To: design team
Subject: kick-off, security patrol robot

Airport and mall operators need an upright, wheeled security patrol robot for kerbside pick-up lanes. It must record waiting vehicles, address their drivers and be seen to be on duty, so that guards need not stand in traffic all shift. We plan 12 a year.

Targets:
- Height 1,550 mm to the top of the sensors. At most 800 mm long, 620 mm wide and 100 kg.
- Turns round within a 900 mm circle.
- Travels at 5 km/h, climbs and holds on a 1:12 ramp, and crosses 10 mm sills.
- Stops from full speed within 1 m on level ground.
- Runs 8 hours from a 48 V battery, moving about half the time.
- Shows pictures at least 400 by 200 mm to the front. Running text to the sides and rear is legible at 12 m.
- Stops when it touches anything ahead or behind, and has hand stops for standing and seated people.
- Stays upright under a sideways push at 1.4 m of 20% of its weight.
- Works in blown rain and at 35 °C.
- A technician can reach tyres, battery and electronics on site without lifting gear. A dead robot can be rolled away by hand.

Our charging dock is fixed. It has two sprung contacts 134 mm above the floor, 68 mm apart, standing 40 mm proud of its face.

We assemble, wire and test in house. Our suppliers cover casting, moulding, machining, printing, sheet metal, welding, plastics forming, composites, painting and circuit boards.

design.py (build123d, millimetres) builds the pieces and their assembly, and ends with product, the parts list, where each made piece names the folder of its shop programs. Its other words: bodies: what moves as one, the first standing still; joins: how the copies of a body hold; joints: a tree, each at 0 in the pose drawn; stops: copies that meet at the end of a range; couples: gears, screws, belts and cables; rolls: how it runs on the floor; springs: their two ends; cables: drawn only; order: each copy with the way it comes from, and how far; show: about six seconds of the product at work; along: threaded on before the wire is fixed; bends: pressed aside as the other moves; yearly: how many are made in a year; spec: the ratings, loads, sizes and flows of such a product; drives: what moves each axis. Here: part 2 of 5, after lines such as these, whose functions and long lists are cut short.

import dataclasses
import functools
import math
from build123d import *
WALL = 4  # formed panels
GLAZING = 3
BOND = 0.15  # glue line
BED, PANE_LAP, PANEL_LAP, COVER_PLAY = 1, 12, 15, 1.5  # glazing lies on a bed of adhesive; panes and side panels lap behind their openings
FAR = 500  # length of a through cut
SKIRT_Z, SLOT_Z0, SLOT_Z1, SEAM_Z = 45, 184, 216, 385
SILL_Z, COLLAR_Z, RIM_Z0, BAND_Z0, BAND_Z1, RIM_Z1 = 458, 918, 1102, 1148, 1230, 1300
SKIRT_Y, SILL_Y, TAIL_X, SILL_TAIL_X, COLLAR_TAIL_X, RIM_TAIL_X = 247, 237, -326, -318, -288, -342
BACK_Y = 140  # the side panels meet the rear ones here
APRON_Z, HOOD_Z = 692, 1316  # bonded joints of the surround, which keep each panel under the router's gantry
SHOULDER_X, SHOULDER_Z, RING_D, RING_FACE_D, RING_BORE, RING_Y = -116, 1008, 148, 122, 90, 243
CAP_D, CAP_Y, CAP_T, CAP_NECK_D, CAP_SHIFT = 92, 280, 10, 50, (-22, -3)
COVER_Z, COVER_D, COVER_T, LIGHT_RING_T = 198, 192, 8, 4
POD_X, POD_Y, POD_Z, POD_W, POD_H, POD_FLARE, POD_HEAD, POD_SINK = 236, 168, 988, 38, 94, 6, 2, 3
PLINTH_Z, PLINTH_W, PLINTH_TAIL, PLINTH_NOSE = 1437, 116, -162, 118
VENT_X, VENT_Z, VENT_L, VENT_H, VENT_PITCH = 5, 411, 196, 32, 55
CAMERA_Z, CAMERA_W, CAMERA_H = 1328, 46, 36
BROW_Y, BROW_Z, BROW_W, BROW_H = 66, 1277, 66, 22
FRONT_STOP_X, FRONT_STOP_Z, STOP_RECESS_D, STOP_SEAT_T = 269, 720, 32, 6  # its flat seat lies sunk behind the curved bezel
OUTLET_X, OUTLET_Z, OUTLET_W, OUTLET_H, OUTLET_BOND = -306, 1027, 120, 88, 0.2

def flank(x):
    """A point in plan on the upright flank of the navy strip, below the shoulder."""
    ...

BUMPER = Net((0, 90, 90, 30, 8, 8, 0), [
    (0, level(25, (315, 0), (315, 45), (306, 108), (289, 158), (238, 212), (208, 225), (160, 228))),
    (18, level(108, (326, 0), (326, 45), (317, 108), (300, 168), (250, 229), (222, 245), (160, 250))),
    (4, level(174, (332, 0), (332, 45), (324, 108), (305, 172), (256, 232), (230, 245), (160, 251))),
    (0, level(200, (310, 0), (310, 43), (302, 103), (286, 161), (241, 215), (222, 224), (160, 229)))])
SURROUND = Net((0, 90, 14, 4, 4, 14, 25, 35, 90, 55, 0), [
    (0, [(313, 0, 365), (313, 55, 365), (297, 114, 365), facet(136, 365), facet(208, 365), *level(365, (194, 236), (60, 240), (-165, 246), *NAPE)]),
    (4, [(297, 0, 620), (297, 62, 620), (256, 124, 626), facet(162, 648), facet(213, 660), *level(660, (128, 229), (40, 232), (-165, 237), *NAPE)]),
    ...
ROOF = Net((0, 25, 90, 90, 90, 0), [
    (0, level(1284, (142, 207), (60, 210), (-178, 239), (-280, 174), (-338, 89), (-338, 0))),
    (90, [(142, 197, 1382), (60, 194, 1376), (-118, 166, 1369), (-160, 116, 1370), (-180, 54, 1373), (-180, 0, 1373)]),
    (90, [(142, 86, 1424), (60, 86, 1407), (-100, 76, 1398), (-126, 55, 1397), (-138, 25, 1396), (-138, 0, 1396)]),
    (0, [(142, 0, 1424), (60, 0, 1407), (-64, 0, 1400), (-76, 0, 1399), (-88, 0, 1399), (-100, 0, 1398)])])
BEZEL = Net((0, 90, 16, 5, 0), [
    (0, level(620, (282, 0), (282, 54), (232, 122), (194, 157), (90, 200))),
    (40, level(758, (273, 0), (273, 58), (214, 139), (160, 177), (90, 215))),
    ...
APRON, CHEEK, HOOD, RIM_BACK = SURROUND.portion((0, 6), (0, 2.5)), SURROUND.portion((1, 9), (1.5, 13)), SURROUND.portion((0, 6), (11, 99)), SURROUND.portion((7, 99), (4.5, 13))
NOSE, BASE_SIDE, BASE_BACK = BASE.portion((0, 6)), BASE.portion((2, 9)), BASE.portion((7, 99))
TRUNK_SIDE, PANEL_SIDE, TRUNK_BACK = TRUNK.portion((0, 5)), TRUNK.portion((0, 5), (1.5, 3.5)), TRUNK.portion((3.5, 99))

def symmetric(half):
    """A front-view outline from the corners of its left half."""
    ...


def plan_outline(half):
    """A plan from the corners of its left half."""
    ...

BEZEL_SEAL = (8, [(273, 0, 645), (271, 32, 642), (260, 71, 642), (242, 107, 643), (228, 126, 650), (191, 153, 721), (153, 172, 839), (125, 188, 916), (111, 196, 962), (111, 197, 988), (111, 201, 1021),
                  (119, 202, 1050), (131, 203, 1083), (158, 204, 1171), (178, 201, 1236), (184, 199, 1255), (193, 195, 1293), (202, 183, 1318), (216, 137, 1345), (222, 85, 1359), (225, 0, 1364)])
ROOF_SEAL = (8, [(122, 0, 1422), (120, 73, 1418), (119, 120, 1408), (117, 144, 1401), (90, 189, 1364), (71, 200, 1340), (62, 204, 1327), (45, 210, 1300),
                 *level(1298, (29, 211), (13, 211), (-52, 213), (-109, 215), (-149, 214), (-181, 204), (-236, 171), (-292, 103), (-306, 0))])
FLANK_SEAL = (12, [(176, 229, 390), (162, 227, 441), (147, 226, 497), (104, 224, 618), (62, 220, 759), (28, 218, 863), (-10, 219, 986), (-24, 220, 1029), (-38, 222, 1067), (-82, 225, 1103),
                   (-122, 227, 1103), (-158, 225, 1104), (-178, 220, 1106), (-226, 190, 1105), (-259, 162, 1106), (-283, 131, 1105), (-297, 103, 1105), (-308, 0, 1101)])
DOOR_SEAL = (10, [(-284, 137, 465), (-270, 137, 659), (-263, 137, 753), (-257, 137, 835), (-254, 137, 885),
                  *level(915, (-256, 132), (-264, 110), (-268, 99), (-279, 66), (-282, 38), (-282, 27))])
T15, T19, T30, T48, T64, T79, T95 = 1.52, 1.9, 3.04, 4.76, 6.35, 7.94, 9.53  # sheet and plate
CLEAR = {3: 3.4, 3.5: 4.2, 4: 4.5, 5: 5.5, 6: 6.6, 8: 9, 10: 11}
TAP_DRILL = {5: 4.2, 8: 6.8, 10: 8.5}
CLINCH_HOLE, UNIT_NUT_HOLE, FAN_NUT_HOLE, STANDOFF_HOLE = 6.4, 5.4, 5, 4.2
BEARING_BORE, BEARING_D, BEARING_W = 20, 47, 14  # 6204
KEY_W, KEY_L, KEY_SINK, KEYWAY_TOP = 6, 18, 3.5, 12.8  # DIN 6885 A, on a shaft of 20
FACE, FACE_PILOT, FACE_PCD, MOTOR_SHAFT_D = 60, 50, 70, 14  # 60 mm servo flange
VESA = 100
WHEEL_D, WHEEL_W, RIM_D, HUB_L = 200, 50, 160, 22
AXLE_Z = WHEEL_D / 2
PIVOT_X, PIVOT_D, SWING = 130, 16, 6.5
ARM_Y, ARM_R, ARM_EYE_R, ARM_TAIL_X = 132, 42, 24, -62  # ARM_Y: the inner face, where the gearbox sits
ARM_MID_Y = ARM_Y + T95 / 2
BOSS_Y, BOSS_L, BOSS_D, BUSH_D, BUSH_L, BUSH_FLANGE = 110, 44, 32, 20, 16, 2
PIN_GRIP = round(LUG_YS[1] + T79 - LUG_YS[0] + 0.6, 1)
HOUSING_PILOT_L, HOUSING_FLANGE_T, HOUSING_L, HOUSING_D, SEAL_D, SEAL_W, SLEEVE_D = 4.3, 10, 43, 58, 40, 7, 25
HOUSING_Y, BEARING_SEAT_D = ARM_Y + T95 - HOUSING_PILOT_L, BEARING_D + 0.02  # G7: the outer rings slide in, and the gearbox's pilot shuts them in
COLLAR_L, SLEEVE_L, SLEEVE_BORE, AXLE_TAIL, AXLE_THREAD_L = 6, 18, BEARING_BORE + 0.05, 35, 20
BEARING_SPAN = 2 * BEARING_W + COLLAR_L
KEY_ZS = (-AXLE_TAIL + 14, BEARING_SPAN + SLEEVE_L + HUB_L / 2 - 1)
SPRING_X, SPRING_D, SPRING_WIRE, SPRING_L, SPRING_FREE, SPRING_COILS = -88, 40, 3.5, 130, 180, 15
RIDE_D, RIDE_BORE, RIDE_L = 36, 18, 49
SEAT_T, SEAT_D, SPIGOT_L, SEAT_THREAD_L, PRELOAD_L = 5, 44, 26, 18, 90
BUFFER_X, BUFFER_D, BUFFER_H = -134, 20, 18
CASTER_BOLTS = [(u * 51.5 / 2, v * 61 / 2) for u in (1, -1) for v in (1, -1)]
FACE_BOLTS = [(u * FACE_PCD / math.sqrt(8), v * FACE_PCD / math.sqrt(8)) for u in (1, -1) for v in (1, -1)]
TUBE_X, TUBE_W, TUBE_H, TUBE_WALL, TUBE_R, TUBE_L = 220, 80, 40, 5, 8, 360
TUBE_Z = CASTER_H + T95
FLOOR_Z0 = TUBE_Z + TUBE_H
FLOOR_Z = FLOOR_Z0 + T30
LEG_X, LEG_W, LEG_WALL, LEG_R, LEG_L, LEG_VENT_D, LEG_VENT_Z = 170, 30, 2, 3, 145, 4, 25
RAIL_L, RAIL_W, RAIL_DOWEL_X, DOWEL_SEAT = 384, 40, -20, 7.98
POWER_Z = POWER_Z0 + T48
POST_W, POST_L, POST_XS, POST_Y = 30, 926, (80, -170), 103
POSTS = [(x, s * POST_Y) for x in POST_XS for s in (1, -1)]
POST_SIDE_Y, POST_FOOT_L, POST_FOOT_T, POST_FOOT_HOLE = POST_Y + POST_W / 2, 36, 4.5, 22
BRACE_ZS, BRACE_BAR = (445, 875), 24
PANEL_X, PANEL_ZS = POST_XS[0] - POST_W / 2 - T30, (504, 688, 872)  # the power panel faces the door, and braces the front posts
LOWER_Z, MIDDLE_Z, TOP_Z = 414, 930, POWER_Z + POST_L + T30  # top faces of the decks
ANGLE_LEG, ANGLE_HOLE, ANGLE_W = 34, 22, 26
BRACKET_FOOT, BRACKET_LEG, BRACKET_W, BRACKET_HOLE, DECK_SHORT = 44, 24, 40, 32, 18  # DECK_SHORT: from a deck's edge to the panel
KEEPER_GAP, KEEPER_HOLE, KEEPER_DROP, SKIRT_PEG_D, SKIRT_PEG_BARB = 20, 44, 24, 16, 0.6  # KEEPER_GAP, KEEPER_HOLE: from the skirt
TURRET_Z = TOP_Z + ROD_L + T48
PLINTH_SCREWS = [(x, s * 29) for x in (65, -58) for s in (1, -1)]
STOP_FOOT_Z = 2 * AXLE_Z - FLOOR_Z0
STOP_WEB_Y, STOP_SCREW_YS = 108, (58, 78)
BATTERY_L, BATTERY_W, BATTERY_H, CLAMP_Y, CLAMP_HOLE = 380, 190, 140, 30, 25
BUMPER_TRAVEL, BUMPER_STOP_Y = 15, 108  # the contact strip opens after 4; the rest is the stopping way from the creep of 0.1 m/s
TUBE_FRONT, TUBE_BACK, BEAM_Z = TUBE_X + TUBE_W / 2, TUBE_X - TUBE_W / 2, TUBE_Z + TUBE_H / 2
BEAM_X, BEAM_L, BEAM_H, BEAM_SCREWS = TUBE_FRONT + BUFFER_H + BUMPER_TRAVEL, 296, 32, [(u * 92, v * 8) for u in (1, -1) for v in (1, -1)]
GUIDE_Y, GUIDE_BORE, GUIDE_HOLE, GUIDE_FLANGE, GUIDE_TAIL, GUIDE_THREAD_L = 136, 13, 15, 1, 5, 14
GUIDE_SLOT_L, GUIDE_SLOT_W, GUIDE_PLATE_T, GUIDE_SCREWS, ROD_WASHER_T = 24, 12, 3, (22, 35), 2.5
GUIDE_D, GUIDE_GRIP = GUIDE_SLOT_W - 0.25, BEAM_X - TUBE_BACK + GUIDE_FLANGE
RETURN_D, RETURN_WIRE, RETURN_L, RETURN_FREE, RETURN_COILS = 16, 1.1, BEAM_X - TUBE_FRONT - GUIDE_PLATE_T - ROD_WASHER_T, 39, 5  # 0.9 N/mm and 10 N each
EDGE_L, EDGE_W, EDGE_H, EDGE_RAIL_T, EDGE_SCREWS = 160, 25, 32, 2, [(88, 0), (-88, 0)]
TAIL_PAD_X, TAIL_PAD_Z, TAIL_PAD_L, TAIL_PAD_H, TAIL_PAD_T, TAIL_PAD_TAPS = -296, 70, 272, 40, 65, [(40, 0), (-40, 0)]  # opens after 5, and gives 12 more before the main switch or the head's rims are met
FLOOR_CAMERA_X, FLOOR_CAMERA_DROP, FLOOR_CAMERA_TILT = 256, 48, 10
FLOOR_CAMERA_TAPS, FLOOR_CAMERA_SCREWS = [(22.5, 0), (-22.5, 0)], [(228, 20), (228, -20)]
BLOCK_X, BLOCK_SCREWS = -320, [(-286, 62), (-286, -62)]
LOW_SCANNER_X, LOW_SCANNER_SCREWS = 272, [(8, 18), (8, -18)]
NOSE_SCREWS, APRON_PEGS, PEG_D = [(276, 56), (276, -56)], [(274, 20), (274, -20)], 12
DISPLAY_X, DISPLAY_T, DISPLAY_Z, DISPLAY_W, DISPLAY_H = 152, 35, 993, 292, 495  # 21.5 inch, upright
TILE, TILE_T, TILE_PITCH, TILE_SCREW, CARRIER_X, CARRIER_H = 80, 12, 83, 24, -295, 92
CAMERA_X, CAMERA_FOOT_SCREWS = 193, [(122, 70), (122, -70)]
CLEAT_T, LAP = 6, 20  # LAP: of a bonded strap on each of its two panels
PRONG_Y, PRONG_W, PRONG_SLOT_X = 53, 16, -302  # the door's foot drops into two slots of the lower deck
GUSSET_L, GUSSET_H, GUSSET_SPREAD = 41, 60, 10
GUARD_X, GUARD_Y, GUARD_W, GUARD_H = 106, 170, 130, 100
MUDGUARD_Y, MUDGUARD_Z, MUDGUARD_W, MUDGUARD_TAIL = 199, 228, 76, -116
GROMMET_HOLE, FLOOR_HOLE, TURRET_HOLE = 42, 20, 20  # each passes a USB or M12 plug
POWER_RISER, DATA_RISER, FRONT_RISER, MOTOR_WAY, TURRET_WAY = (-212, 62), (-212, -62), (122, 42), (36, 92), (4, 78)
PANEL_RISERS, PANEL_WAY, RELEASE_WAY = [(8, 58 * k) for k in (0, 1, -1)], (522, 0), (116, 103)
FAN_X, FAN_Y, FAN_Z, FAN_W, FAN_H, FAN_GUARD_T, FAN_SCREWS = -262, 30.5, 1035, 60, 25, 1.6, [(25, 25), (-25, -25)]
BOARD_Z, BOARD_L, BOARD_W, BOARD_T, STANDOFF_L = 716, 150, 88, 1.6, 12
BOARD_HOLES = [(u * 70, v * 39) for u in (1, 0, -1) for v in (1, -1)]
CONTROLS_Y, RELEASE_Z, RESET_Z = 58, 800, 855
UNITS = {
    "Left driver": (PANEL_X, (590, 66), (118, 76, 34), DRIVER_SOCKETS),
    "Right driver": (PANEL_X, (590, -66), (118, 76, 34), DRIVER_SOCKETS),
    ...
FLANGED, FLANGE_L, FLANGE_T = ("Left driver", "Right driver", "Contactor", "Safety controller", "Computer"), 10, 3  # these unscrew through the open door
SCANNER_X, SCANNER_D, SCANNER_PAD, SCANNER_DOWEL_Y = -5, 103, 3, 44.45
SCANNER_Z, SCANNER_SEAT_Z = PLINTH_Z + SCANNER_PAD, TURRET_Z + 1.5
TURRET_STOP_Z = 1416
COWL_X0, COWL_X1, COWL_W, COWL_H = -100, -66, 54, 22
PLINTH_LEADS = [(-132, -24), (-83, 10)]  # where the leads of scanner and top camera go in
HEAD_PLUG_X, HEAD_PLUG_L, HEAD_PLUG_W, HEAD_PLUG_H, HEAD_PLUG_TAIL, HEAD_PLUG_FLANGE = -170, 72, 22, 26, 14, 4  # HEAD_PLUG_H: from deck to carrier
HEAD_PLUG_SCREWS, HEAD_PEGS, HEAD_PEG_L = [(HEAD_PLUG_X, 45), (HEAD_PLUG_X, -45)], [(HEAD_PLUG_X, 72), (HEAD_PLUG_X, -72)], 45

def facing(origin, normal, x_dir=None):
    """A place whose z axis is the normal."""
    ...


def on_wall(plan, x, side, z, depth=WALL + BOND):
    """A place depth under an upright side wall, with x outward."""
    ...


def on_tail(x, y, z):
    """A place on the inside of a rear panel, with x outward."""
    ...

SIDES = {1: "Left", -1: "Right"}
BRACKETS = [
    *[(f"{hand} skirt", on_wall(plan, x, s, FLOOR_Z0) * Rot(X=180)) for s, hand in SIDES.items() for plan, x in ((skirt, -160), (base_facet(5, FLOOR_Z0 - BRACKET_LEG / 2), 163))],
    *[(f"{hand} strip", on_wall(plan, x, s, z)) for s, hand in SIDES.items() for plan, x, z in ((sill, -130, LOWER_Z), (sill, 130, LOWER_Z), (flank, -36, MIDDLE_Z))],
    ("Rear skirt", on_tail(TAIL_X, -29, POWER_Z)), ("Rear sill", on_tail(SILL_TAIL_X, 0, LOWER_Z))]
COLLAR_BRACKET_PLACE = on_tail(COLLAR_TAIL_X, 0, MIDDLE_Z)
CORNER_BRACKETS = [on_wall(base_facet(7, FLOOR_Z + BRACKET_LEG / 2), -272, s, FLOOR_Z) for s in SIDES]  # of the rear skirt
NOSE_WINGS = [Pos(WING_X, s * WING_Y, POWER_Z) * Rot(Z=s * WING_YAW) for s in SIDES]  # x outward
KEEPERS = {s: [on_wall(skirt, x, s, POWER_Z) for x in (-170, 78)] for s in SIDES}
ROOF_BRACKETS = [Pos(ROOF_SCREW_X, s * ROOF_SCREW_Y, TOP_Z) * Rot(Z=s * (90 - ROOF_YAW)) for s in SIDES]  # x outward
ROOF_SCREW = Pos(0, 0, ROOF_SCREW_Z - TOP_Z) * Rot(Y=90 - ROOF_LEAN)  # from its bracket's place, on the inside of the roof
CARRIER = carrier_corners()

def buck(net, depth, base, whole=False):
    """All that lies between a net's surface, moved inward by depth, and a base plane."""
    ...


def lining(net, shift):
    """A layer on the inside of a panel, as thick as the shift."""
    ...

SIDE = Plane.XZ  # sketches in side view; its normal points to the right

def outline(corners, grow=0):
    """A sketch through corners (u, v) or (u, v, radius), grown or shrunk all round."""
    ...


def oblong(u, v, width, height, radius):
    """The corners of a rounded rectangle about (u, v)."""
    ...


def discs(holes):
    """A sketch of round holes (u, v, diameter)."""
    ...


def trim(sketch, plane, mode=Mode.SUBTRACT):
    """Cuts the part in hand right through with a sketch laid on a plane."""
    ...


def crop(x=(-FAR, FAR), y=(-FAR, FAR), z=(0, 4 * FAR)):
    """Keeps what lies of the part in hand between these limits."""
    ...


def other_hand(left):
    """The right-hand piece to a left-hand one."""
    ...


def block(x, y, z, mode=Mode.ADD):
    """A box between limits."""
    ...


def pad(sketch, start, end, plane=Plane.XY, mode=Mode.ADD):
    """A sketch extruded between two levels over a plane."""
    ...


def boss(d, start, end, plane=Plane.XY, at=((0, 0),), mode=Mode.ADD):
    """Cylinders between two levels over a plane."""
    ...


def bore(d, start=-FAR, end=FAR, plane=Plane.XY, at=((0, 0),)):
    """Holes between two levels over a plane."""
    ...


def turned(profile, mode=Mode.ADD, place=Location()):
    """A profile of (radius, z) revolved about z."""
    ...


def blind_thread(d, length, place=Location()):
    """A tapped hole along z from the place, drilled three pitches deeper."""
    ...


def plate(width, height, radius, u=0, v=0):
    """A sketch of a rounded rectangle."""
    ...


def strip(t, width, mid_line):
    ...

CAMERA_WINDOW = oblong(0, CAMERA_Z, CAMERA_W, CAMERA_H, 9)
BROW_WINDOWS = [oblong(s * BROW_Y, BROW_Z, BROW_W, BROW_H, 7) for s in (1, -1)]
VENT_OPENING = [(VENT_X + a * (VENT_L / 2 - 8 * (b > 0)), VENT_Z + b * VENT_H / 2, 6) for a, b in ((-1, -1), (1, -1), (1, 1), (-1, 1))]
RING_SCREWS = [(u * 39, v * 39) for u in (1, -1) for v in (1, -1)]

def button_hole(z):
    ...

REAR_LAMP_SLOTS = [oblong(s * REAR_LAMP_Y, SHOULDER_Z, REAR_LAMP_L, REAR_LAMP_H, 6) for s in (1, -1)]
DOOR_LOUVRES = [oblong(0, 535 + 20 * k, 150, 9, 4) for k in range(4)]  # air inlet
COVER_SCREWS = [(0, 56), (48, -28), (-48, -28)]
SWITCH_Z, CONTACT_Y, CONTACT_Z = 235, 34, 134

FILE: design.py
# ---------------------------------------------------------------- printed trim and clear panes
# The small panes lap behind the bezel: their outlines, and the places of their outer faces
CAMERA_PANE, CAMERA_PANE_PLACE = oblong(0, 0, CAMERA_W + 16, CAMERA_H + 12, 12), Pos(230, 0, CAMERA_Z) * Rot(Y=-6) * Plane.YZ.location
BROW_PANE, BROW_PANE_PLACES = oblong(0, 0, BROW_W + 16, BROW_H + 10, 10), [Pos(226.5, s * (BROW_Y - 1), BROW_Z) * Rot(Z=s * 5.5) * Rot(Y=-5) * Plane.YZ.location for s in SIDES]


def pane(corners):
    with BuildPart() as part:
        pad(outline(corners), -GLAZING, 0)
    return part.part


def pane_bed(corners, place, window):
    """The adhesive between a flat pane and the curved bezel"""
    with BuildPart() as part:
        pad(outline(corners, -0.5), 0, 12, Plane(place))
        add(buck(BEZEL.portion(rows=(3.5, 99)), WALL, Plane.YZ, whole=True), mode=Mode.INTERSECT)
        trim(outline(window), Plane.YZ)
    return part.part


def make_camera_window():
    return pane(CAMERA_PANE)


def make_camera_bed():
    return pane_bed(CAMERA_PANE, CAMERA_PANE_PLACE, CAMERA_WINDOW)


def make_brow_window():
    return pane(BROW_PANE)


def make_left_brow_bed():
    return pane_bed(BROW_PANE, BROW_PANE_PLACES[0], BROW_WINDOWS[0])


def make_right_brow_bed():
    return other_hand(make_left_brow_bed())


def make_turret_plinth():
    half = PLINTH_W / 2
    plan = [(PLINTH_NOSE, -half, 8), (PLINTH_NOSE, half, 8), (PLINTH_TAIL, half, 40), (PLINTH_TAIL, -half, 40)]
    with BuildPart() as part:
        pad(outline(plan), 1360, PLINTH_Z)
        fillet(part.edges().group_by(Axis.Z)[-1], 2)
        trim(outline([(94, PLINTH_Z + 1), (PLINTH_NOSE + 2, PLINTH_Z - 11), (PLINTH_NOSE + 2, PLINTH_Z + 1)]), SIDE)
        pad(outline([(84, 10 - half, 8), (84, half - 10, 8), (PLINTH_TAIL + WALL, half - 10, 30), (PLINTH_TAIL + WALL, 10 - half, 30)]), 1350, PLINTH_Z - WALL, mode=Mode.SUBTRACT)
        boss(13, TURRET_Z, PLINTH_Z - 1, at=PLINTH_SCREWS)
        boss(20, SCANNER_SEAT_Z, PLINTH_Z - 1, at=[(SCANNER_X, 0)])
        boss(SCANNER_D + 3, PLINTH_Z - 1, SCANNER_Z, at=[(SCANNER_X, 0)])
        boss(3.7, SCANNER_Z, SCANNER_Z + 3, at=[(SCANNER_X, s * SCANNER_DOWEL_Y) for s in SIDES])
        pad(plate(COWL_X1 - COWL_X0, COWL_W, 6, (COWL_X0 + COWL_X1) / 2), PLINTH_Z - 1, PLINTH_Z + COWL_H)
        fillet(part.edges().group_by(Axis.Z)[-1], 4)
        pad(plate(COWL_W, 7, 3, -4.5 - COWL_W / 2, SCANNER_Z + 9), COWL_X0 - 1, COWL_X1 + 1, Plane.YZ, Mode.SUBTRACT)  # the scanner's lead is laid in from the side
        bore(TURRET_HOLE, 1400, 1500, at=PLINTH_LEADS)
        bore(TURRET_HOLE + 3, 1400, PLINTH_Z + COWL_H - WALL, at=PLINTH_LEADS[1:])
        bore(6, 1400, 1500, at=PLINTH_SCREWS)
        bore(7, 1400, 1500, at=[(SCANNER_X, 0)])
        pad(discs(button_hole(TURRET_STOP_Z)), PLINTH_TAIL - 1, PLINTH_TAIL + 8, Plane.YZ, Mode.SUBTRACT)
        add(buck(ROOF, -BOND, Plane.XY.offset(1200), whole=True), mode=Mode.SUBTRACT)
    return part.part


RING_PLACE = on_wall(flank, SHOULDER_X, 1, SHOULDER_Z, -BOND) * facing((0, 0, 0), (1, 0, 0), (0, -1, 0))  # z outward, x forward
RING_H, SPIGOT_H = round(RING_Y - flank(SHOULDER_X)[1]), 14


def make_shoulder_ring():
    r = RING_BORE / 2
    with BuildPart() as part:
        turned([(r, -12), (RING_D / 2, -12), (RING_D / 2, 5), (RING_D / 2 - 5, 9), (RING_FACE_D / 2, RING_H, 4), (r + 2, RING_H), (r, RING_H - 2)])
        add(RING_PLACE.inverse() * buck(TRUNK_SIDE, -BOND, Plane.XZ), mode=Mode.SUBTRACT)
        bore(2.8, -1, 11, at=RING_SCREWS)
    return part.part


@functools.cache
def make_left_shoulder_cap():
    """A shield on a neck, which four spokes hold in an open ring: the speaker sounds round it. z is outward and y downward."""
    top, (u, v) = CAP_Y - RING_Y, (CAP_SHIFT[0], -CAP_SHIFT[1])
    with BuildPart() as part:
        boss(CAP_D, top - CAP_T, top, at=[(u, v)])
        fillet(part.edges().group_by(Axis.Z)[-1], 3)
        pad(outline([(u + 20, v - 60), (u + 20, v - 17, 4), (u + 60, v - 8), (u + 60, v - 60)]), 0, top, mode=Mode.SUBTRACT)
        boss(RING_BORE - 2 * BOND, -SPIGOT_H - 4, -4)
        chamfer(part.edges().group_by(Axis.Z)[0], 1)
        bore(RING_BORE - 8, -SPIGOT_H - 4, -4)
        for turn in (45, -45):
            pad(Rot(Z=turn) * plate(RING_BORE - 4, 4, 0), -SPIGOT_H, -4)
        loft([Plane.XY.offset(-5) * discs([(u / 4, v, CAP_NECK_D + 8)]), Plane.XY.offset(top - CAP_T + 1) * discs([(u, v + 3, CAP_NECK_D)])])
    return part.part


def make_right_shoulder_cap():
    return other_hand(make_left_shoulder_cap())


FRONT_LAMP, FRONT_LAMP_T = (20, 74, 7), 14
POD_SECTIONS = ((110, POD_FLARE), (POD_X - 23, 0), (POD_X - 20, POD_HEAD), (POD_X - 8, POD_HEAD), (POD_X, -5))


@functools.cache
def make_left_lamp_housing():
    with BuildPart() as part:
        loft([Plane.YZ.offset(x) * outline(oblong(POD_Y, POD_Z, POD_W, POD_H, 11), flare) for x, flare in POD_SECTIONS], ruled=True)
        pad(plate(*FRONT_LAMP, POD_Y, POD_Z), POD_X - POD_SINK - FRONT_LAMP_T, POD_X, Plane.YZ, Mode.SUBTRACT)
        pad(plate(16, 66, 6, POD_Y, POD_Z), 110, POD_X, Plane.YZ, Mode.SUBTRACT)
        add(buck(BEZEL, -BOND, Plane.YZ), mode=Mode.SUBTRACT)
    return part.part


def make_right_lamp_housing():
    return other_hand(make_left_lamp_housing())


def make_stop_seat():
    """Bonded behind the curved bezel, it gives the front stop a flat seat"""
    middle = [(0, FRONT_STOP_Z)]
    with BuildPart() as part:
        pad(plate(56, 40, 8, 0, FRONT_STOP_Z), FRONT_STOP_X - STOP_SEAT_T, FRONT_STOP_X + 10, Plane.YZ)
        add(buck(BEZEL.portion(rows=(0, 1.5)), WALL + BOND, Plane.YZ, whole=True), mode=Mode.INTERSECT)
        bore(STOP_RECESS_D, FRONT_STOP_X, FRONT_STOP_X + 10, Plane.YZ, middle)
        trim(discs(button_hole(FRONT_STOP_Z)), Plane.YZ)
    return part.part


def make_sill_vent():
    """A sunk grille with three tapered openings; z is outward, from the inside of the sill."""
    opening = [(x - VENT_X, z - VENT_Z, r) for x, z, r in VENT_OPENING]
    with BuildPart() as part:
        pad(outline(opening, 5), -9, 0)
        pad(outline(opening, -0.3), 0, WALL - 1)
        loft([Plane.XY.offset(WALL - 1) * outline(opening, -1.5), Plane.XY.offset(-6) * outline(opening, -5)], ruled=True, mode=Mode.SUBTRACT)
        for k in (-1, 0, 1):
            pad(Pos(k * VENT_PITCH, 0) * outline(symmetric([(15, -9, 4), (25, 9, 1)])), -9, -5, mode=Mode.SUBTRACT)
    return part.part


def make_air_outlet():
    """A cowl on the collar, open below, through which the fans blow out."""
    with BuildPart() as part:
        pad(plate(OUTLET_W, OUTLET_H, 10, 0, OUTLET_Z), OUTLET_X, FAN_X, Plane.YZ)
        chamfer(part.edges().group_by(Axis.X)[0], 3)
        pad(plate(OUTLET_W - 2 * WALL, OUTLET_H + 20, 6, 0, OUTLET_Z - 10 - WALL), OUTLET_X + WALL, FAN_X, Plane.YZ, Mode.SUBTRACT)
        add(buck(TRUNK_BACK, -OUTLET_BOND, Plane.YZ, whole=True), mode=Mode.SUBTRACT)
    return part.part


FANS = [(s * FAN_Y, FAN_Z) for s in SIDES]
FAN_BOLTS = [(y + u, z + v) for y, z in FANS for u, v in FAN_SCREWS]


def make_fan_duct():
    with BuildPart() as part:
        pad(plate(2 * FAN_Y + FAN_W + 3, FAN_W + 3, 4, 0, FAN_Z), OUTLET_X, FAN_X, Plane.YZ)
        add(buck(TRUNK_BACK, WALL + BOND, Plane.YZ, whole=True), mode=Mode.INTERSECT)
        bore(FAN_W - 3, plane=Plane.YZ, at=FANS)
        bore(FAN_NUT_HOLE, FAN_X - 10, FAN_X, Plane.YZ, FAN_BOLTS)
    return part.part


def make_door_baffle():
    """A trough behind the air slots: the air leaves it upward, and rain runs back out by the lowest slot"""
    (half, z, _), top, back = DOOR_LOUVRES[0][1], DOOR_LOUVRES[-1][2][1] + 30, -268
    with BuildPart() as part:
        pad(outline([(TAIL_X, z - 8), (back, z + 2), (back, top), (TAIL_X, top)]), -half - 7, half + 7, SIDE)
        pad(outline([(TAIL_X, z - 5), (back - 2, z + 5), (back - 2, top), (TAIL_X, top)]), -half - 2, half + 2, SIDE, Mode.SUBTRACT)
        add(buck(TRUNK_BACK, WALL + BOND, Plane.YZ, whole=True), mode=Mode.INTERSECT)
    return part.part


def make_wheel_cover():
    r, top = COVER_D / 2, LIGHT_RING_T + COVER_T
    with BuildPart() as part:
        turned([(0, top - 3), (74, top - 3), (74, 0), (78, 0), (78, LIGHT_RING_T + 0.2), (r, LIGHT_RING_T + 0.2), (r, top - 4), (r - 5, top), (0, top)])
        boss(11, 0, top - 1, at=COVER_SCREWS)
        bore(2.8, 0, 10, at=COVER_SCREWS)
    return part.part


def cleat_section(x, z):
    """The side view of a cleat that is fixed at x to a deck at z, before it is shaped to its panel."""
    return outline([(x - 12, z), (x + 60, z), (x + 60, z + 28), (x + 22, z + 28), (x + 22, z + CLEAT_T, 6), (x - 12, z + CLEAT_T)])


def cleat(net, z, screws, pegged=False):
    """An angle whose upright is shaped to the inside of a front panel"""
    x, half = screws[0][0], screws[0][1] + 14
    with BuildPart() as part:
        pad(cleat_section(x, z), -half, half, SIDE)
        add(buck(net, WALL + BOND, Plane.YZ.offset(-100), whole=True), mode=Mode.INTERSECT)
        for x, y in screws * pegged:
            turned([(0, -16), (PEG_D / 6, -16), (PEG_D / 2 - 0.2, -5), (PEG_D / 2 - 0.2, 1), (0, 1)], place=Pos(x, y, z))
        if not pegged:
            bore(CLEAR[5], at=screws)
    return part.part


def make_nose_cleat():
    return cleat(NOSE, POWER_Z, NOSE_SCREWS)


def make_left_nose_cleat():
    """Holds a wing of the nose to a tongue of the power deck"""
    wing = NOSE_WINGS[0]
    with BuildPart() as part:
        pad(cleat_section(-BRACKET_HOLE, 0), -BRACKET_W / 2, BRACKET_W / 2, Plane(wing * UPRIGHT))
        add(buck(NOSE, WALL + BOND, Plane.YZ, whole=True), mode=Mode.INTERSECT)
        bore(CLEAR[5], plane=Plane(wing), at=[(-BRACKET_HOLE, 0)])
    return part.part


def make_right_nose_cleat():
    return other_hand(make_left_nose_cleat())


def make_apron_cleat():
    """Its two pegs drop into the lower deck, with 1 of room under it."""
    return cleat(APRON, LOWER_Z + 1, APRON_PEGS, pegged=True)


def make_bumper_cleat():
    """Is bonded into the cover, and screwed to the beam from behind"""
    face = BEAM_X + T48
    with BuildPart() as part:
        block((face, FAR), (10 - GUIDE_Y, GUIDE_Y - 10), (BEAM_Z - BEAM_H / 2, BEAM_Z + BEAM_H / 2))
        add(buck(BUMPER, WALL + BOND, Plane.YZ, whole=True), mode=Mode.INTERSECT)
        trim(plate(30, EDGE_L + 8, 4, BEAM_X), Plane.XY)
        bore(2.8, face, face + 10, Plane.YZ, [(y, BEAM_Z + v) for y, v in BEAM_SCREWS])
    return part.part


def make_plug_carrier():
    """A frame bonded under the roof. Its pegs find the top deck before the plug meets its socket"""
    sides, half, shelf = (HEAD_PLUG_X - 17, HEAD_PLUG_X + 17), HEAD_PEGS[0][1] + 10, TOP_Z + HEAD_PLUG_H
    with BuildPart() as part:
        block(sides, (-half, half), (shelf, PLINTH_Z))
        add(buck(ROOF, WALL + BOND, Plane.XY.offset(1200), whole=True), mode=Mode.INTERSECT)
        trim(plate(2 * half - 12, 72, 10, 0, shelf + 46), Plane.YZ)
        pad(plate(HEAD_PLUG_W + 2, HEAD_PLUG_L + 2, 3, HEAD_PLUG_X), shelf, shelf + 20, mode=Mode.SUBTRACT)
        bore(2.8, shelf, shelf + 20, at=HEAD_PLUG_SCREWS)
        for x, y in HEAD_PEGS:
            turned([(0, -HEAD_PEG_L), (PEG_D / 6, -HEAD_PEG_L), (PEG_D / 2, 20 - HEAD_PEG_L), (PEG_D / 2, HEAD_PLUG_H), (0, HEAD_PLUG_H)], place=Pos(x, y, TOP_Z))
    return part.part


def strap(net, shift, **limits):
    """Laps the joint of two panels from inside, and is bonded to both"""
    with BuildPart() as part:
        add(lining(net, shift))
        crop(**limits)
    return part.part


def make_left_lower_cleat():
    return strap(SURROUND.portion((2, 6), (1, 3)), (-3, -3.5, 0), x=(104, FAR), y=(160, FAR), z=(APRON_Z - LAP, APRON_Z + LAP))


def make_right_lower_cleat():
    return other_hand(make_left_lower_cleat())


def make_left_upper_cleat():
    return strap(SURROUND.portion((2, 5.5), (11.5, 13)), (-1.5, -3.5, 0), x=(138, 190), z=(HOOD_Z - LAP, HOOD_Z + LAP))


def make_right_upper_cleat():
    return other_hand(make_left_upper_cleat())


def back_strap(net, low, high):
    return strap(net, (5, -3.5, 0), y=(BACK_Y - LAP, BACK_Y + LAP), z=(low, high))


def make_left_sill_strap():
    return back_strap(TRUNK_BACK, SEAM_Z + 5, SILL_Z - PANEL_LAP + 2)


def make_left_collar_strap():
    with BuildPart() as part:
        add(back_strap(TRUNK_BACK, COLLAR_Z + PANEL_LAP + 3, RIM_Z0 - 20))
        trim(outline(REAR_LAMP_SLOTS[0], 2), Plane.YZ)
    return part.part


def make_left_lower_strap():
    return back_strap(RIM_BACK, RIM_Z0 + 12, BAND_Z0 - PANE_LAP - 1)


def make_left_head_strap():
    return back_strap(RIM_BACK, BAND_Z1 + 14, RIM_Z1 - 14)


def make_right_sill_strap():
    return other_hand(make_left_sill_strap())


def make_right_collar_strap():
    return other_hand(make_left_collar_strap())


def make_right_lower_strap():
    return other_hand(make_left_lower_strap())


def make_right_head_strap():
    return other_hand(make_left_head_strap())


def cord(d, points, closed=False):
    """A round cord or bead along a seam."""
    seam = Edge.make_spline([Vector(p) for p in points], periodic=closed)
    middle, count = seam.bounding_box().center(), round(seam.length / 20)
    stations = [(seam @ (k / count), seam % (k / count)) for k in range(closed, count + 1)]
    sections = [Edge.make_circle(d / 2, Plane(at, x_dir=way.cross(at - middle), z_dir=way)) for at, way in stations]
    faces = [Face.make_surface_from_curves(a, b) for a, b in zip(sections, sections[1:] + sections[:closed])]
    ends = [] if closed else [Face(Wire([sections[k]])) for k in (0, -1)]
    with BuildPart() as part:
        add(Solid(Shell(faces + ends)))
    return part.part


def right_half(points):
    return [(x, -y, z) for x, y, z in reversed(points) if y]


def make_bezel_seal():
    d, half = BEZEL_SEAL
    return cord(d, half + right_half(half), closed=True)


def make_roof_seal():
    d, half = ROOF_SEAL
    return cord(d, half + right_half(half), closed=True)


def make_flank_seal():
    d, half = FLANK_SEAL
    return cord(d, half + right_half(half))


def make_left_door_seal():
    return cord(*DOOR_SEAL)


def make_right_door_seal():
    return other_hand(make_left_door_seal())


CONTACT_SCREW = 14


def make_contact_block():
    with BuildPart() as part:
        pad(outline([(BLOCK_X, CONTACT_Z - 16), (BLOCK_X + 10, CONTACT_Z - 16), (BLOCK_X + 10, FLOOR_Z0 - 12, 1), (-272, FLOOR_Z0 - 12), (-272, FLOOR_Z0), (BLOCK_X, FLOOR_Z0)]), -70, 70, SIDE)
        bore(CLEAR[5], plane=Plane.YZ, at=[(s * CONTACT_Y + k * CONTACT_SCREW, CONTACT_Z) for s in SIDES for k in (1, -1)])
        bore(8, plane=Plane.YZ, at=[(s * CONTACT_Y, CONTACT_Z) for s in SIDES])
        bore(2.8, at=BLOCK_SCREWS)
    return part.part


CONTACT_TAPS = [(CONTACT_SCREW, 0), (-CONTACT_SCREW, 0)]


def make_charging_contact():
    with BuildPart() as part:
        pad(plate(50, 24, 4), 0, T64)
        bore(5, at=CONTACT_TAPS)
    return part.part


# ---------------------------------------------------------------- base frame
def spot(place, x=0, y=0):
    """Where a point of a place lies in plan."""
    return tuple((place * Pos(x, y)).position)[:2]


def brackets_on(z):
    return [place for _, place in BRACKETS if abs(place.position.Z - z) < 1]


def bracket_screws(z):
    return [spot(place, -BRACKET_HOLE) for place in brackets_on(z)]


def deck_outline(corners, z, keepers=()):
    """A deck with a tongue out to each of its shell brackets, keepers and cleats."""
    with BuildSketch() as sketch:
        add(outline(corners))
        for place in (*brackets_on(z), *keepers):
            add(Pos(0, 0, -z) * place * plate(130, BRACKET_W, 5, -DECK_SHORT - 65))
    return sketch.sketch


def unit_feet(name):
    """The M4 holes under a bought unit or in its flanges, from its middle."""
    length, width, _ = UNITS[name][2]
    u, v = ((length + FLANGE_L) / 2, width / 5) if name in FLANGED else (max(length / 2 - 13, 0), width / 2 - 10)
    return [(u, v), (-u, -v)] + [(u, -v), (-u, v)] * (name == "Computer")


def unit_screws(z, flanged=False):
    return [(x + u, y + v) for name, (deck, (x, y), _, _) in UNITS.items() if deck == z and (name in FLANGED) == flanged for u, v in unit_feet(name)]


def both_sides(*points):
    return [(x, s * y) for x, y in points for s in SIDES]


STOP_SCREWS = both_sides(*[(BUFFER_X, y) for y in STOP_SCREW_YS])
CLAMP_SCREWS = both_sides(*[(s * (BATTERY_L / 2 + CLAMP_HOLE), CLAMP_Y) for s in (1, -1)])
CORNER_SCREWS = [spot(place, -BRACKET_HOLE) for place in CORNER_BRACKETS]
BUMPER_WAY, CONTACT_WAY = (272, -91), (-278, 118)  # clear of the battery's way out


def make_floor_plate():
    half = [(298, 90, 30), (274, 166, 20), (204, 222, 20), (104, 226, 6), (104, 158, 6), (92, 102, 6), (-112, 102, 20), (-112, 226, 6), (-236, 226, 8), (-292, 176, 20), (-304, 90, 30)]
    with BuildPart() as part:
        pad(outline(plan_outline(half)), 0, T30)
        bore(CLINCH_HOLE, at=bracket_screws(FLOOR_Z0) + STOP_SCREWS + both_sides((BUFFER_X, ARM_MID_Y)))
        bore(7, at=CLAMP_SCREWS + CORNER_SCREWS)
        bore(CLEAR[4], at=unit_screws(FLOOR_Z) + BLOCK_SCREWS + [(LOW_SCANNER_X + u, v) for u, v in LOW_SCANNER_SCREWS])
        bore(FLOOR_HOLE, at=[BUMPER_WAY, CONTACT_WAY])
    return part.part


TUBE_TOP_TAPS = both_sides((BATTERY_L / 2 + CLAMP_HOLE - TUBE_X, CLAMP_Y))
TUBE_BOTTOM_TAPS = [(x - TUBE_X, y) for x, y in FLOOR_CAMERA_SCREWS]
GUIDES, BUMPER_STOPS = [(s * GUIDE_Y, 0) for s in SIDES], [(s * BUMPER_STOP_Y, 0) for s in SIDES]
GUIDE_TAPS = [(s * (GUIDE_Y + u), 0) for s in SIDES for u in GUIDE_SCREWS]


def box_section(width, height, wall, radius):
    return plate(width, height, radius) - plate(width - 2 * wall, height - 2 * wall, radius - wall)


def make_cross_tube():
    with BuildPart() as part:
        pad(box_section(TUBE_W, TUBE_H, TUBE_WALL, TUBE_R), -TUBE_L / 2, TUBE_L / 2, SIDE)
        bore(5, 0, TUBE_H, at=TUBE_TOP_TAPS)
        bore(5, -TUBE_H, 0, at=TUBE_BOTTOM_TAPS)
        bore(5, 0, TUBE_W, Plane.YZ, BUMPER_STOPS + EDGE_SCREWS + GUIDE_TAPS)
        bore(GUIDE_SLOT_L, 0, TUBE_W, Plane.YZ, GUIDES)
        bore(GUIDE_HOLE, -TUBE_W, 0, Plane.YZ, GUIDES)
    return part.part


def make_caster_seat():
    with BuildPart() as part:
        pad(plate(72, 84, 6), 0, T95)
        bore(8, at=CASTER_BOLTS)
    return part.part


def make_frame_leg():
    with BuildPart() as part:
        pad(box_section(LEG_W, LEG_W, LEG_WALL, LEG_R), 0, LEG_L)
        bore(LEG_VENT_D, 0, LEG_W, Plane.YZ, [(0, LEG_VENT_Z)])
    return part.part


def make_leg_gusset():
    """Leads the blow on the bump buffer from the floor into the rear leg."""
    with BuildPart() as part:
        pad(outline([(0, 0), (GUSSET_L, 0), (GUSSET_L, 10), (8, GUSSET_H), (0, GUSSET_H)]), 0, T30)
    return part.part


RAIL_BOLTS = [(x, 0) for x in POST_XS]


def make_frame_rail():
    with BuildPart() as part:
        pad(plate(RAIL_L, RAIL_W, 5), 0, T79)
        bore(8, at=RAIL_BOLTS)
        bore(10, at=[(SPRING_X, 0)])
        bore(DOWEL_SEAT, at=[(RAIL_DOWEL_X, 0)])
    return part.part


def make_wheel_guard():
    """Keeps fingers in the scanner slot from the tyre."""
    with BuildPart() as part:
        pad(outline(symmetric([(GUARD_W / 2, 0), (GUARD_W / 2, GUARD_H, 10)])), 0, T19)
    return part.part


def make_pivot_lug():
    """Welded under the floor and against the front cross tube, which takes the wheel's thrust."""
    top, front = FLOOR_Z0 - AXLE_Z, TUBE_BACK - PIVOT_X
    with BuildPart() as part:
        pad(outline([(-20, -20, 16), (20, -20, 16), (28, 18, 6), (front, top - TUBE_H + TUBE_R + 2), (front, top), (-20, top)]), 0, T79)
        bore(PIVOT_D)
    return part.part


# Bent pieces: thickness, width, and the corners of the mid-line. The section lies in XY and the width along z.
STOP_BRACKET = (T48, 30, [(STOP_SCREW_YS[0] - 10, FLOOR_Z0 - T48 / 2), (STOP_WEB_Y, FLOOR_Z0 - T48 / 2), (STOP_WEB_Y, STOP_FOOT_Z - T48 / 2), (150, STOP_FOOT_Z - T48 / 2)])
BATTERY_TRAY = (T30, BATTERY_L - 10, symmetric([(BATTERY_W / 2 + 3, T30 / 2), (BATTERY_W / 2 + 3, 26)][::-1]))
BATTERY_CLAMP = (T30, 2 * CLAMP_Y + 24, [(T30 / 2, CLAMP_HOLE + 12), (T30 / 2, T30 / 2), (CLAMP_HOLE + 12, T30 / 2)])

TAIL_BRACKET = (T30, 110, [(-TUBE_X + 20, TUBE_Z - T30 / 2), (TAIL_PAD_X + T30 / 2, TUBE_Z - T30 / 2), (TAIL_PAD_X + T30 / 2, TAIL_PAD_Z - TAIL_PAD_H / 2)])
MUDGUARD = (T15, MUDGUARD_W, [(MUDGUARD_TAIL, FLOOR_Z), (MUDGUARD_TAIL, MUDGUARD_Z - 34), (MUDGUARD_TAIL + 34, MUDGUARD_Z), (GUARD_X, MUDGUARD_Z)])
FLOOR_CAMERA_KNEE = Pos(FLOOR_CAMERA_X, 0, TUBE_Z - T19 / 2) * Rot(Y=FLOOR_CAMERA_TILT)
FLOOR_CAMERA_PLACE = FLOOR_CAMERA_KNEE * Pos(T19 / 2, 0, -FLOOR_CAMERA_DROP) * Plane.YZ.location
FLOOR_CAMERA_BRACKET = (T19, 60, [(p.X, p.Z) for p in (FLOOR_CAMERA_KNEE.position - (40, 0, 0), FLOOR_CAMERA_KNEE.position, (FLOOR_CAMERA_KNEE * Pos(0, 0, -FLOOR_CAMERA_DROP - 10)).position)])
SHELL_BRACKET = (T19, BRACKET_W, [(-BRACKET_FOOT, T19 / 2), (-T19 / 2, T19 / 2), (-T19 / 2, BRACKET_LEG)])
SKIRT_KEEPER = (T30, BRACKET_W, [(-KEEPER_HOLE - 12, T30 / 2), (-KEEPER_GAP - T30 / 2, T30 / 2), (-KEEPER_GAP - T30 / 2, KEEPER_DROP + 18)])
DOOR_BRACKET = (T30, BRACKET_W, [(-76, T30 / 2), (-T30 / 2, T30 / 2), (-T30 / 2, 42)])
DECK_ANGLE = (T30, ANGLE_W, [(T30 / 2, ANGLE_LEG), (T30 / 2, T30 / 2), (ANGLE_LEG, T30 / 2)])
DISPLAY_BRACKET = (T30, 122, plan_outline([(POST_XS[0] + POST_W / 2 + T30 / 2, POST_Y + 15), (POST_XS[0] + POST_W / 2 + T30 / 2, 78), (DISPLAY_X - T30 / 2, 78)]))
CAMERA_BRACKET = (T19, 200, [(110, TOP_Z + T19 / 2), (CAMERA_X - T19 / 2, TOP_Z + T19 / 2), (CAMERA_X - T19 / 2, CAMERA_Z + 24)])
SIGN_CARRIER = (T15, CARRIER_H, plan_outline([tuple(p)[:2] for p in (CARRIER[5] + (CARRIER[5] - CARRIER[4]) * 0.7, *CARRIER[3::-1])]))
ROOF_BRACKET_TOP = (ROOF_SCREW * Pos(-9, 0, -T30 / 2)).position
ROOF_BRACKET_KNEE = (ROOF_SCREW * Pos(36, 0, -T30 / 2)).position
ROOF_BRACKET = (T30, 24, [(-62, T30 / 2), (ROOF_BRACKET_KNEE.X, T30 / 2), *[(p.X, p.Z) for p in (ROOF_BRACKET_KNEE, ROOF_BRACKET_TOP)]])
UPRIGHT = Rot(X=90)  # stands a bent piece's section in the side view
DOOR_BRACKET_HOLES, ROOF_BRACKET_HOLES = (-50, -66), (-18, -50)
DISPLAY_BRACKET_SCREWS = [(s * POST_Y, v) for v in (-40, 40) for s in SIDES]
VESA_HOLES = [(u * VESA / 2, v * VESA / 2) for u in (1, -1) for v in (1, -1)]
CAMERA_SEATS = [(0, CAMERA_Z), (BROW_Y, BROW_Z), (-BROW_Y, BROW_Z)]
CAMERA_SCREW = 16


def make_stop_bracket():
    with BuildPart() as part:
        strip(*STOP_BRACKET)
        bore(CLEAR[5], plane=SIDE, at=[(y, 0) for y in STOP_SCREW_YS])
        bore(5, plane=SIDE, at=[(ARM_MID_Y, 0)])
    return part.part


def make_battery_tray():
    with BuildPart() as part:
        strip(*BATTERY_TRAY)
        for s in SIDES:
            trim(plate(80, 120, 12, 0, 85 * s), SIDE)
        bore(11, plane=SIDE, at=[(y, x) for x, y in STOP_SCREWS])
    return part.part


def battery_angle(hole):
    with BuildPart() as part:
        strip(*BATTERY_CLAMP)
        bore(6, plane=SIDE, at=both_sides((CLAMP_HOLE, CLAMP_Y)))
        bore(hole, plane=Plane.YZ, at=both_sides((CLAMP_HOLE, CLAMP_Y)))
    return part.part


def make_battery_clamp():
    return battery_angle(7)


def make_battery_stop():
    """Takes the heads of two screws in the battery's front, so that it comes out by the rear clamp alone."""
    return battery_angle(11)


def make_bumper_beam():
    with BuildPart() as part:
        pad(plate(BEAM_L, BEAM_H, 4), 0, T48)
        bore(CLEAR[5], at=GUIDES)
        bore(CLEAR[4], at=BEAM_SCREWS)
    return part.part


def make_guide_plate():
    """x is outward, from the rod."""
    inner, outer = -GUIDE_SLOT_L / 2 - 4, GUIDE_SCREWS[1] + 7
    with BuildPart() as part:
        pad(plate(outer - inner, 28, 4, (outer + inner) / 2), 0, GUIDE_PLATE_T)
        with BuildSketch():
            SlotOverall(GUIDE_SLOT_L, GUIDE_SLOT_W)
        extrude(amount=GUIDE_PLATE_T, mode=Mode.SUBTRACT)
        bore(CLEAR[5], at=[(u, 0) for u in GUIDE_SCREWS])
    return part.part


TAIL_BRACKET_SCREWS = [(-x, y) for x, y in FLOOR_CAMERA_SCREWS]


def make_tail_bracket():
    with BuildPart() as part:
        strip(*TAIL_BRACKET)
        bore(CLEAR[5], plane=SIDE, at=TAIL_BRACKET_SCREWS)
        bore(CLEAR[5], plane=Plane.YZ, at=[(TAIL_PAD_Z, y) for y, _ in TAIL_PAD_TAPS])
    return part.part


GUIDE_CLIP_D, GUIDE_CLIP_T, GUIDE_GROOVE, GUIDE_L = 9, 1.1, 1.15, GUIDE_GRIP + GUIDE_TAIL  # DIN 6799


def make_bumper_rod():
    r, groove = GUIDE_D / 2, GUIDE_CLIP_D / 2
    with BuildPart() as part:
        turned([(0, 0), (r, 0), (r, GUIDE_GRIP), (groove, GUIDE_GRIP), (groove, GUIDE_GRIP + GUIDE_GROOVE), (r, GUIDE_GRIP + GUIDE_GROOVE), (r, GUIDE_L - 1), (r - 1, GUIDE_L), (0, GUIDE_L)])
        blind_thread(5, GUIDE_THREAD_L)
    return part.part


def make_bumper_spring():
    """The envelope of the coils"""
    return ring(RETURN_D, RETURN_D - 2 * RETURN_WIRE, RETURN_L)


def make_mudguard():
    with BuildPart() as part:
        strip(*MUDGUARD)
    return part.part


def make_floor_camera_bracket():
    with BuildPart() as part:
        strip(*FLOOR_CAMERA_BRACKET)
        bore(CLEAR[5], plane=SIDE, at=FLOOR_CAMERA_SCREWS)
        bore(CLEAR[3], plane=Plane(UPRIGHT.inverse() * FLOOR_CAMERA_PLACE), at=FLOOR_CAMERA_TAPS)
    return part.part


# ---------------------------------------------------------------- swing arm and axle
def make_swing_arm():
    with BuildPart() as part:
        with BuildSketch():
            Circle(ARM_R)
            with Locations((PIVOT_X, 0)):
                Circle(ARM_EYE_R)
            add(outline(plan_outline([(PIVOT_X, ARM_EYE_R - 4), (0, ARM_R - 8), (ARM_TAIL_X, 14, 3)])))
        extrude(amount=T95)
        bore(FACE_PILOT)
        bore(CLEAR[5], at=FACE_BOLTS)
        bore(BOSS_D + 0.2, at=[(PIVOT_X, 0)])
    return part.part


def make_arm_tail():
    """Carries the coil's seat, and bears on the ride spring."""
    half = RIDE_D / 2 + 2
    with BuildPart() as part:
        pad(outline(plan_outline([(-46, half, 3), (BUFFER_X - half, half, 16)])), -T95 / 2, T95 / 2)
        block((ARM_TAIL_X, 0), (-T95 / 2 - 0.1, T95 / 2 + 0.1), (-T95, T95), Mode.SUBTRACT)
        bore(CLEAR[10], at=[(SPRING_X, 0)])
    return part.part


def tube_profile(d, inside, length, lead=0.5):
    """A turned tube with all four edges chamfered."""
    a, b = inside / 2, d / 2
    return [(a + lead, 0), (b - lead, 0), (b, lead), (b, length - lead), (b - lead, length), (a + lead, length), (a, length - lead), (a, lead)]


def make_pivot_boss():
    with BuildPart() as part:
        turned(tube_profile(BOSS_D, BUSH_D, BOSS_L))
    return part.part


def make_seal_sleeve():
    with BuildPart() as part:
        turned(tube_profile(SLEEVE_D, SLEEVE_BORE, SLEEVE_L))
    return part.part


PIN_D, PIN_HEAD_D, PIN_HEAD_T, PIN_L, CLIP_D, CLIP_T, CLIP_GROOVE = PIVOT_D - 0.05, 22, 4, PIN_GRIP + 5, 12, 1.3, 1.35


def make_pivot_pin():
    r, head = PIN_D / 2, PIN_HEAD_D / 2
    with BuildPart() as part:
        turned([(0, -PIN_HEAD_T), (head, -PIN_HEAD_T), (head, 0), (r, 0), (r, PIN_GRIP), (CLIP_D / 2, PIN_GRIP), (CLIP_D / 2, PIN_GRIP + CLIP_GROOVE),
                (r, PIN_GRIP + CLIP_GROOVE), (r, PIN_L - 1), (r - 1, PIN_L), (0, PIN_L)])
    return part.part


PILOT_D = FACE_PILOT - 0.04


def make_bearing_housing():
    flange = HOUSING_PILOT_L + HOUSING_FLANGE_T
    with BuildPart() as part:
        turned([(BEARING_SEAT_D / 2 + 0.3, 0), (PILOT_D / 2 - 0.3, 0), (PILOT_D / 2, 0.3), (PILOT_D / 2, HOUSING_PILOT_L), (ARM_R, HOUSING_PILOT_L), (ARM_R, flange),
                (HOUSING_D / 2, flange), (HOUSING_D / 2, HOUSING_L - 1), (HOUSING_D / 2 - 1, HOUSING_L), (SEAL_D / 2 + 0.5, HOUSING_L), (SEAL_D / 2, HOUSING_L - 0.5),
                (SEAL_D / 2, BEARING_SPAN), (BEARING_SEAT_D / 2, BEARING_SPAN), (BEARING_SEAT_D / 2, 0.3)])
        bore(CLEAR[5], at=FACE_BOLTS)
    return part.part


AXLE_SEAT_D, AXLE_END_D, AXLE_COLLAR_D, AXLE_THREAD, RELIEF_D, RELIEF_W = BEARING_BORE + 0.01, BEARING_BORE - 0.02, 26, 12, 9.4, 3
AXLE_SHOULDER = BEARING_SPAN + SLEEVE_L + HUB_L - 1


def key_outline():
    with BuildSketch() as sketch:
        SlotOverall(KEY_L, KEY_W, rotation=90)
    return sketch.sketch


def make_axle():
    seat, end, collar, thread, tip = AXLE_SEAT_D / 2, AXLE_END_D / 2, AXLE_COLLAR_D / 2, AXLE_THREAD / 2, AXLE_SHOULDER + AXLE_THREAD_L
    with BuildPart() as part:
        turned([(0, -AXLE_TAIL), (end - 1, -AXLE_TAIL), (end, 1 - AXLE_TAIL), (end, -1), (seat, 0), (seat, BEARING_W), (collar, BEARING_W), (collar, BEARING_W + COLLAR_L),
                (seat, BEARING_W + COLLAR_L), (seat, BEARING_SPAN), (end, BEARING_SPAN + 1), (end, AXLE_SHOULDER - 0.5), (end - 0.5, AXLE_SHOULDER), (RELIEF_D / 2, AXLE_SHOULDER),
                (RELIEF_D / 2, AXLE_SHOULDER + RELIEF_W), (thread, AXLE_SHOULDER + RELIEF_W), (thread, tip - 1.2), (thread - 1.2, tip), (0, tip)])
        for z in KEY_ZS:
            pad(Pos(0, z) * key_outline(), BEARING_BORE / 2 - KEY_SINK, BEARING_BORE, Plane.YZ, Mode.SUBTRACT)
    return part.part


HUB_RECESS_D, HUB_HOLE_D = 146, 24
HUB_HOLES = [tuple(Vector(48, 0).rotate(Axis.Z, 30 + 60 * k))[:2] for k in range(6)]


def make_wheel_hub():
    r, back, hole = RIM_D / 2, HUB_L - WHEEL_W, BEARING_BORE / 2
    with BuildPart() as part:
        turned([(hole + 0.5, 0), (HUB_RECESS_D / 2, 0), (HUB_RECESS_D / 2, back), (r - 1, back), (r, back + 1), (r, HUB_L - 1), (r - 1, HUB_L), (hole, HUB_L), (hole, 0.5)])
        block((0, KEYWAY_TOP), (-KEY_W / 2, KEY_W / 2), (0, HUB_L), Mode.SUBTRACT)
        bore(HUB_HOLE_D, at=HUB_HOLES)
    return part.part


SEAT_SPIGOT_D = SPRING_D - 2 * SPRING_WIRE - 1


def make_spring_seat():
    r, top = SEAT_SPIGOT_D / 2, SEAT_T + SPIGOT_L
    with BuildPart() as part:
        turned([(0, 0), (SEAT_D / 2, 0), (SEAT_D / 2, SEAT_T), (r, SEAT_T), (r, SEAT_T + 6), (r - 3, top), (0, top)])
        blind_thread(10, SEAT_THREAD_L)
    return part.part


def make_arm_spring():
    """The envelope of the coils"""
    with BuildPart() as part:
        boss(SPRING_D, 0, SPRING_L)
        bore(SPRING_D - 2 * SPRING_WIRE)
    return part.part


# ---------------------------------------------------------------- upper frame
POST_SLOT = [(15, -14), (15, -4.1), (12.8, -4.1), (12.8, -8.2), (10, -8.2), (6, -4.2), (6, 4.2), (10, 8.2), (12.8, 8.2), (12.8, 4.1), (15, 4.1), (15, 14)]  # one side of a 30 x 30 profile, slot 8
POST_SECTION = [(u * c - v * s, u * s + v * c) for c, s in ((1, 0), (0, 1), (-1, 0), (0, -1)) for u, v in POST_SLOT]
POST_THREAD_L = 22
INWARD = {POST_XS[0]: -1, POST_XS[1]: 1}  # the face of each post that carries the deck angles
ANGLE_SCREWS = [(x + INWARD[x] * (POST_W / 2 + ANGLE_HOLE), y) for x, y in POSTS]
DOOR_BRACKET_PLACE = on_tail(COLLAR_TAIL_X - BOND, 0, MIDDLE_Z - T30) * Rot(X=180)
COLLAR_SCREW = spot(COLLAR_BRACKET_PLACE, -BRACKET_HOLE)
FRAME_BOLTS = both_sides(*[(x, ARM_MID_Y) for x in POST_XS])
KEEPER_SCREWS = [spot(place, -KEEPER_HOLE) for s in SIDES for place in KEEPERS[s]]
WING_SCREWS = [spot(place, -BRACKET_HOLE) for place in NOSE_WINGS]
BOARD_SEAT = Pos(BOARD_Z, 0, STANDOFF_L - T30) * Rot(Z=90)  # on the power panel
STANDOFFS = [spot(BOARD_SEAT, u, v) for u, v in BOARD_HOLES]
PANEL_SCREWS, BRACE_SCREWS = both_sides(*[(z, POST_Y) for z in PANEL_ZS]), [(x, z) for z in BRACE_ZS for x in POST_XS]
ROOF_BRACKET_SCREWS = [spot(place, u) for place in ROOF_BRACKETS for u in ROOF_BRACKET_HOLES]
GROMMETS = {POWER_Z: [POWER_RISER, DATA_RISER, *both_sides(MOTOR_WAY)], LOWER_Z: [POWER_RISER, DATA_RISER, *both_sides(FRONT_RISER), *PANEL_RISERS],
            MIDDLE_Z: [POWER_RISER, DATA_RISER, *both_sides(FRONT_RISER)], TOP_Z: both_sides(TURRET_WAY)}


def make_post():
    with BuildPart() as part:
        pad(outline(POST_SECTION), 0, POST_L)
        bore(TAP_DRILL[8], 0, POST_L)
        bore(8, 0, POST_THREAD_L)
        bore(8, POST_L - POST_THREAD_L, POST_L)
    return part.part


def make_power_deck():
    with BuildPart() as part:
        pad(deck_outline(plan_outline([(292, 70, 6), (220, 70, 10), (220, 160, 20), (-248, 160, 20)]), POWER_Z, KEEPERS[1] + KEEPERS[-1] + NOSE_WINGS), 0, T48)
        bore(CLINCH_HOLE, at=bracket_screws(POWER_Z) + NOSE_SCREWS + WING_SCREWS + KEEPER_SCREWS)
        bore(CLEAR[8], at=POSTS + FRAME_BOLTS)
        bore(8.3, at=both_sides((RAIL_DOWEL_X, ARM_MID_Y)))
        bore(21, at=both_sides((SPRING_X, ARM_MID_Y)))
        bore(CLEAR[4], at=unit_screws(POWER_Z))
        bore(FLOOR_HOLE, at=both_sides(RELEASE_WAY))
        bore(GROMMET_HOLE, at=GROMMETS[POWER_Z])
    return part.part


def shelf(z, corners):
    """A deck that is threaded over the posts and lies on four angles."""
    pad(deck_outline(plan_outline(corners), z), 0, T30)
    for x, y in POSTS:
        trim(plate(POST_W + 1, POST_W + 1, 1, x, y), Plane.XY)
    bore(CLINCH_HOLE, at=bracket_screws(z) + ANGLE_SCREWS)
    bore(CLEAR[4], at=unit_screws(z))
    bore(GROMMET_HOLE, at=GROMMETS[z])


def make_lower_deck():
    with BuildPart() as part:
        shelf(LOWER_Z, [(290, 36, 6), (190, 36, 20), (160, 130, 4), (-246, 130, 20), (-246, PRONG_Y + 15, 3), (PRONG_SLOT_X - 8, PRONG_Y + 15, 4),
                        (PRONG_SLOT_X - 8, PRONG_Y - 15, 4), (-246, PRONG_Y - 15, 3)])
        for s in SIDES:
            trim(plate(6, PRONG_W + 1, 1, PRONG_SLOT_X, s * PRONG_Y), Plane.XY)
        bore(PEG_D, at=APRON_PEGS)
        bore(FLOOR_HOLE, at=both_sides(RELEASE_WAY))
        bore(UNIT_NUT_HOLE, at=unit_screws(LOWER_Z, True))
    return part.part


def make_middle_deck():
    with BuildPart() as part:
        shelf(MIDDLE_Z, [(149, 130, 10), (-215, 130, 20), (-246, 90, 20), (-246, BRACKET_W / 2, 3), (COLLAR_SCREW[0] - 14, BRACKET_W / 2, 5)])
        bore(CLINCH_HOLE, at=[spot(DOOR_BRACKET_PLACE, u) for u in DOOR_BRACKET_HOLES])
        bore(6, at=[COLLAR_SCREW])
    return part.part


def make_power_panel():
    with BuildPart() as part:
        pad(outline(plan_outline([(PANEL_ZS[-1] + 14, POST_SIDE_Y, 6), (PANEL_ZS[0] - 14, POST_SIDE_Y, 6)])), -T30, 0)
        bore(CLEAR[6], at=PANEL_SCREWS)
        bore(UNIT_NUT_HOLE, at=unit_screws(PANEL_X, True))
        bore(STANDOFF_HOLE, at=STANDOFFS)
        bore(GROMMET_HOLE, at=[PANEL_WAY])
        trim(discs([(z, CONTROLS_Y, d) for _, z, d in button_hole(RELEASE_Z) + button_hole(RESET_Z)]), Plane.XY)
    return part.part
